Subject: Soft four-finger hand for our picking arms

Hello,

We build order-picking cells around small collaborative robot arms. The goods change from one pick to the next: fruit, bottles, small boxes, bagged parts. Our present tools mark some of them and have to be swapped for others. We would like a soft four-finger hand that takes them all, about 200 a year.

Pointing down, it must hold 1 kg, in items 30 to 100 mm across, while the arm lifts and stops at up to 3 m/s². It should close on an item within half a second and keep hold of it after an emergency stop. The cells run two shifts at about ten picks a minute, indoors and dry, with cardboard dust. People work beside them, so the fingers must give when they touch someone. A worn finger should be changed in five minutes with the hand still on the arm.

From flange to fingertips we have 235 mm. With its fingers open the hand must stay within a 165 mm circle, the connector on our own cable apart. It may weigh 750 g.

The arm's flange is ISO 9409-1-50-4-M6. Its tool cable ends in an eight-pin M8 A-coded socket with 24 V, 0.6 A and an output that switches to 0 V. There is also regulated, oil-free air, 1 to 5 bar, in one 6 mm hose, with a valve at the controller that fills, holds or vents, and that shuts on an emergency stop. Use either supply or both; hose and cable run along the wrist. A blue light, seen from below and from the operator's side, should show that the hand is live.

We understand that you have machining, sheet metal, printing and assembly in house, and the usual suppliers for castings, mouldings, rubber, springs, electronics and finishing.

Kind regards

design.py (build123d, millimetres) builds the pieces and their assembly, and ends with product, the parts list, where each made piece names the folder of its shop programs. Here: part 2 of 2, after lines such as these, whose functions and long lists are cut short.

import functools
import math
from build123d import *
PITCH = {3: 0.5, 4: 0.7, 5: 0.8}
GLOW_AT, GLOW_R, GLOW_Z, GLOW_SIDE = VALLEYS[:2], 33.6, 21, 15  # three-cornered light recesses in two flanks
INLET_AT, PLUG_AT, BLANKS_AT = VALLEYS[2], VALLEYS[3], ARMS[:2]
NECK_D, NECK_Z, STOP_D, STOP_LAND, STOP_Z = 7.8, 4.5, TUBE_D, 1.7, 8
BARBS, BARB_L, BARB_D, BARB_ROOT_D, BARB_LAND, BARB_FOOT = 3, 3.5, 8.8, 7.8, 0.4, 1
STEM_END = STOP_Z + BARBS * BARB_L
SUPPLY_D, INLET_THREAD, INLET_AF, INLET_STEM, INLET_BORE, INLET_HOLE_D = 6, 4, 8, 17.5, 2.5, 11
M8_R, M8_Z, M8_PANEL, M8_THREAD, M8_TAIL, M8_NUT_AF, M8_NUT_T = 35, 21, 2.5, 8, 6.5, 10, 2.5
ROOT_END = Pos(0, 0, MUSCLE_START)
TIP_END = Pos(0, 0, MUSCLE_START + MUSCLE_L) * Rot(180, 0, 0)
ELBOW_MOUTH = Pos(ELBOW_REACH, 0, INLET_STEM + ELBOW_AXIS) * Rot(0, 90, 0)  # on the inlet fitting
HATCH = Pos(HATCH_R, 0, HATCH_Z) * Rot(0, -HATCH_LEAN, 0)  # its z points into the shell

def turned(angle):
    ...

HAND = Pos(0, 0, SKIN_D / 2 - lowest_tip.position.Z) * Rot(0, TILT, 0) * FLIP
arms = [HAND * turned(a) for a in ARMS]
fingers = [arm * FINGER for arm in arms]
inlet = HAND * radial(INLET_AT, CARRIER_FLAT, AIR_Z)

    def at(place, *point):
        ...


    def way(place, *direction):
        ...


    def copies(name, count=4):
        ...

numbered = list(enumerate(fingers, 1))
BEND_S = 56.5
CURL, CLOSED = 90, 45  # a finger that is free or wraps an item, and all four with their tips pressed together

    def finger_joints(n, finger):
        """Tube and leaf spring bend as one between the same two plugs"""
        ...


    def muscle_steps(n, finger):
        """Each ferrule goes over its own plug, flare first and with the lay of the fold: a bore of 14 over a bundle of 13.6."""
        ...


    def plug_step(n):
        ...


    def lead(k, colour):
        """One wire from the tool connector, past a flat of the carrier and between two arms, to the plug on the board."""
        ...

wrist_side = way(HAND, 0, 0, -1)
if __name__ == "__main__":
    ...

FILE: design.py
    hand_steps = [
        {"put": ["Palm shell-1"]},
        {"put": copies("Shell insert") + copies("Board insert", 3), "from": wrist_side, "travel": 65},
        {"put": ["Vent filter-1"], "from": wrist_side, "travel": 70},
        *[{"put": [f"Flank lens-{n}"], "from": way(HAND * turned(a), 1, 0, 0), "travel": 10} for n, a in enumerate(GLOW_AT, 1)],
        *[{"put": [f"Mouth lens-{n}"], "from": way(finger, 0, 0, 1), "travel": 15} for n, finger in numbered],
        {"put": ["@board"], "from": wrist_side, "travel": 60},
        {"put": copies("Board screw", 3), "from": wrist_side, "travel": 65},
        # The arms lie loose in their cradles until the carrier's pockets have drawn them true; only then is the shell screwed to them.
        *[{"put": [f"@arm {n}"], "path": [way(arm, -24.5, 0, 0), way(arm, 0, 0, -50)]} for n, arm in enumerate(arms, 1)],
        {"put": copies("Port O-ring"), "from": wrist_side, "travel": 35},
        {"put": copies("Light guide", 2), "from": wrist_side, "travel": 55},
        {"put": ["Tool connector-1"], "from": way(HAND * turned(PLUG_AT), 1, 0, 0), "travel": 15},
        {"put": ["Connector nut-1"], "path": [way(HAND * turned(PLUG_AT), -8, 0, 0), way(HAND, 0, 0, -30)]},
        {"put": ["Lead plug-1"], "from": wrist_side, "travel": 55},
        {"put": ["@manifold"], "from": wrist_side, "travel": 45},
        {"put": copies("Arm screw", 8), "from": wrist_side, "travel": 45},
        {"put": copies("Shell screw"), "from": wrist_side, "travel": 55},
        {"put": ["Inlet fitting-1"], "from": way(inlet, 0, 0, 1), "travel": 25},
        # Pushing a finger home makes its air joint.
        *[step for n, finger in numbered for step in (
            {"put": [f"@finger {n}"], "from": way(finger, 0, 0, 1), "travel": 40},
            {"put": [f"@finger screw {n}"], "from": way(finger, 0, 0, -1), "travel": 35})],
    ]

    product = {
        "name": "Four-finger soft cobot hand",
        "yearly": 200,
        "part_of": "collaborative robot arm",
        "stands": False,
        "mounted": ["Adapter-1"],
        "pieces": {
            "Palm shell": {"folder": "palm_shell", "material": "PA12", "finish": "#eceaf2 plastic"},
            "Shoulder cover": {"folder": "shoulder_cover", "material": "PA12", "finish": "#eceaf2 plastic"},
            "Vent filter": {"folder": "vent_filter", "material": "felt", "finish": "black rubber"},
            "Mouth lens": {"folder": "mouth_lens", "material": "acrylic", "finish": "#8fd4fa plastic"},
            "Flank lens": {"folder": "flank_lens", "material": "acrylic", "finish": "#8fd4fa plastic"},
            "Light guide": {"folder": "light_guide", "material": "acrylic", "finish": "clear"},
            "Adapter": {"folder": "adapter", "material": "aluminium 6061-T6", "finish": "aluminium"},
            "Carrier": {"folder": "carrier", "material": "aluminium 6061-T6", "finish": "aluminium"},
            "Carrier arm": {"folder": "carrier_arm", "material": "aluminium 6061-T6", "finish": "aluminium"},
            "Root plug": {"folder": "root_plug", "material": "stainless steel 303", "finish": "stainless steel"},
            "Tip plug": {"folder": "tip_plug", "material": "stainless steel 303", "finish": "stainless steel"},
            "Tip dome": {"folder": "tip_dome", "material": "acetal (POM)", "finish": "white plastic"},
            "Inner tube": {"folder": "inner_tube", "material": "rubber EPDM", "finish": "black rubber"},
            "Locking ring": {"folder": "locking_ring", "material": "stainless steel 304", "finish": "stainless steel"},
            "Ferrule": {"folder": "ferrule", "material": "aluminium 6061-T4", "finish": "aluminium", "set": True},
            "Finger skin": {"folder": "finger_skin", "material": "silicone", "finish": "#ebe6e6 plastic"},
            "Light board": {"folder": "light_board", "material": "FR4", "finish": "white plastic"},
            "Braided sleeve": {"bought": "braided aramid sleeving, 11 mm bore, 0.5 mm wall, 25 degree braid", "material": "fabric", "finish": "#d8b93c plastic", "grams": 3},
            "Leaf spring": {"bought": "pultruded carbon fibre strip 6 x 0.5, cut to length", "material": "carbon fibre", "finish": "black plastic", "grams": 0.6, "flexible": True},
            "Inlet fitting": {"bought": "long push-in elbow M5 with gasket, 6 mm tube, swivelling, 10 bar", "material": "brass", "finish": "nickel", "grams": 11,
                              "threads": [{"male": True, "d": 5, "pitch": PITCH[5], "from": [0, 0, 0], "to": [0, 0, -INLET_THREAD]}]},
            "Blanking plug": {"bought": "ISO4026 M5x3"},
            "Port O-ring": {"bought": "ORING 3x1"},
            "Pilot O-ring": {"bought": "ORING 6x1"},
            "Screw seal": {"bought": "bonded seal M4, 4.5 x 7 x 1, nitrile, self-centring", "material": "steel", "finish": "zinc steel", "grams": 0.2},
            "Tool connector": {"bought": "circular connector M8 A, 8 pins, male, panel, 30 V, 1.5 A", "material": "brass", "finish": "nickel", "grams": 4,
                               "threads": [{"male": True, "d": M8_THREAD, "pitch": 0.5, "from": [0, 0, 0], "to": [0, 0, -M8_TAIL]}]},
            "Connector nut": {"bought": "panel nut M8 x 0.5", "material": "brass", "finish": "nickel", "grams": 0.8,
                              "threads": [{"male": False, "d": M8_THREAD, "pitch": 0.5, "from": [0, 0, 0], "to": [0, 0, -M8_NUT_T]}]},
            "Board socket": {"bought": "JST GH header BM03B-GHS-TBT, 3 ways, 50 V, 1 A", "material": "PA6", "finish": "#e8e0c8 plastic", "grams": 0.2},
            "Lead plug": {"bought": "JST GH latching plug GHR-03V-S, 3 ways, 50 V, 1 A", "material": "PA6", "finish": "white plastic", "grams": 0.1},
            # All screws go in with medium thread locker
            "Flange screw": {"bought": "ISO4762 M6x14", "hosted": True},
            "Lock screw": {"bought": "ISO4762 M4x12"},
            "Arm screw": {"bought": "ISO4762 M3x25"},
            "Shell screw": {"bought": "ISO4762 M3x20"},
            "Board screw": {"bought": "ISO4762 M2.5x5"},
            "Finger screw": {"bought": "ISO4762 M4x8"},
            "Shell insert": {"bought": "INSERT M3x5"},
            "Board insert": {"bought": "INSERT M2.5x4"},
            "Dowel": {"bought": "ISO2338 6x10"},
            "Key pin": {"bought": "ISO2338 5x16"},
        },
        "bodies": {
            "palm": ["Adapter-1"],
            **{f"muscle {n}": [f"Inner tube-{n}", f"Leaf spring-{n}", f"Braided sleeve-{n}", f"Finger skin-{n}"] for n, _ in numbered},
            **{f"fingertip {n}": [f"Tip plug-{n}", f"Tip dome-{n}", f"Ferrule-{n + 4}", f"Locking ring-{n + 4}"] for n, _ in numbered},
        },
        "joins": [
            ["Dowel-1", "Adapter-1", "press"],
            ["Key pin-1", "Adapter-1", "press"],
            *[[pane, "Palm shell-1", "glue"] for pane in ["Vent filter-1", *copies("Mouth lens"), *copies("Flank lens", 2), *copies("Light guide", 2)]],  # clear silicone
            ["Board socket-1", "Light board-1", "solder"],
            ["Lead plug-1", "Board socket-1", "snap"],
            *[[cover, "Palm shell-1", "snap"] for cover in copies("Shoulder cover")],
            *[[insert, "Palm shell-1", "press"] for insert in copies("Shell insert") + copies("Board insert", 3)],  # knurled, and melted in
            *[join for n, _ in numbered for join in (
                [f"Inner tube-{n}", f"Root plug-{n}", "crimp"],
                [f"Inner tube-{n}", f"Tip plug-{n}", "crimp"],
                [f"Ferrule-{n}", f"Root plug-{n}", "crimp"],
                [f"Ferrule-{n + 4}", f"Tip plug-{n}", "crimp"],
                [f"Braided sleeve-{n}", f"Inner tube-{n}", "crimp"],
                [f"Ferrule-{n}", f"Braided sleeve-{n}", "crimp"],
                [f"Ferrule-{n + 4}", f"Braided sleeve-{n}", "crimp"],
                [f"Tip dome-{n}", f"Tip plug-{n}", "press"],
                [f"Finger skin-{n}", f"Ferrule-{n}", "press"],
                [f"Finger skin-{n}", f"Ferrule-{n + 4}", "press"])],
        ],
        "joints": [joint for n, finger in numbered for joint in finger_joints(n, finger)],
        # At 5 bar and 40 degrees the muscle has swollen to 12.6 and pulls about 190 N, 5.3 mm from the spring: 1 N m, of which spring and skin take 0.1. At 90 degrees 0.4 is left.
        # Each finger is an actuator of its own, but one valve feeds all four: they close together, and each stops where it meets the item
        "drives": [{"joint": f"curl {n}", "by": [f"Root plug-{n}", f"Inner tube-{n}"], "rated": 0.8, "peak": 1.0, "speed": 180} for n, _ in numbered],
        "loops": [{"between": [f"muscle {n}", f"fingertip {n}"], "at": at(finger * TIP_END, 0, 0, STOP_Z + BARB_L), "axis": way(finger, 0, 0, 1)} for n, finger in numbered],
        # Braid and skin bend with the muscle and don't stop it
        "slings": [[f"{piece}-{n}", "palm", f"fingertip {n}"] for n, _ in numbered for piece in ("Braided sleeve", "Finger skin")],
        # Air, 1 to 5 bar, from the arm's regulator and its fill, hold and vent valve: inlet, carrier, and a gallery in each arm to its muscle.
        # On an emergency stop that valve centres, and the trapped air keeps the grip. The hand has no motor, brake or encoder.
        # 24 V, 0.6 A from the arm's tool connector, of which the board takes 14 mA behind a 100 mA fuse:
        # red +24 V, black 0 V, and blue from the six lamps to the arm's sinking output.
        "cables": [lead(k, colour) for k, colour in enumerate(("red", "black", "blue"))],
        "spec": {
            "grams": 600,
            "volts": 24, "watts": 0.35,
            "mates": [["Adapter-1", "PCD 50"]],
            "flows": [{"of": "air", "bar": 5, "in": at(inlet * ELBOW_MOUTH, 0, 0, -2), "out": at(finger, 0, 0, BEND_S), "bore": 1.8} for finger in fingers],
            "loads": [{"in": "Carrier-1", "bar": 5}, {"in": "Carrier arm-1", "bar": 5}, {"in": "Root plug-1", "bar": 5},
                      {"on": "Root plug-1", "newtons": 35, "way": way(fingers[0], 1, 0, 0), "at": at(fingers[0] * ROOT_END, 0, 0, STEM_END - 2)}],
        },
        "carries": [{"on": copies("Tip plug"), "newtons": 10}],
        "tools": [{"on": "Palm shell-1", "at": at(HAND, 0, 0, 140), "payload_kg": 1}],  # the four fingers share it, 10 N of grip each
        "order": [
            *[{"group": f"finger {n}", "steps": muscle_steps(n, finger)} for n, finger in numbered],
            {"group": "board", "steps": [{"put": ["Light board-1"]}, {"put": ["Board socket-1"], "from": wrist_side, "travel": 10}]},
            *[{"group": f"finger screw {n}", "steps": [{"put": [f"Finger screw-{n}"]}, {"put": [f"Screw seal-{n}"], "from": way(finger, 0, 0, 1), "travel": 10}]} for n, finger in numbered],
            *[{"group": f"arm {n}", "steps": [{"put": [f"Carrier arm-{n}"]}, plug_step(n)]} for n, _ in numbered],
            {"group": "manifold", "steps": [{"put": ["Carrier-1"]}, plug_step(5), plug_step(6)]},
            {"group": "hand", "steps": hand_steps},
            {"put": ["Adapter-1"]},
            {"put": ["Dowel-1"], "from": wrist_side, "travel": 10},
            {"put": ["Key pin-1"], "from": way(HAND, 0, 0, 1), "travel": 30},
            {"put": copies("Flange screw"), "from": way(HAND, 0, 0, 1), "travel": 35},
            {"put": ["@hand"], "from": way(HAND, 0, 0, 1), "travel": 30},
            *[step for n, arm in enumerate(arms, 1) for step in (
                {"put": [f"Lock screw-{n}"], "from": way(arm, 1, 0, 0), "travel": 45},
                {"put": [f"Shoulder cover-{n}"], "from": way(arm * HATCH, 0, 0, -1), "travel": 20})],
        ],
        "show": [
            {"light": True, "seconds": 0.5},
            {"move": {f"curl {n}": 20 for n, _ in numbered}, "seconds": 1},  # a low pressure closes it to the width of a large item
            {"move": {f"curl {n}": 0 for n, _ in numbered}, "seconds": 1},
            {"move": {f"curl {n}": CLOSED for n, _ in numbered}, "seconds": 1.8},
            {"move": {f"curl {n}": 0 for n, _ in numbered}, "seconds": 1.5},
        ],
    }
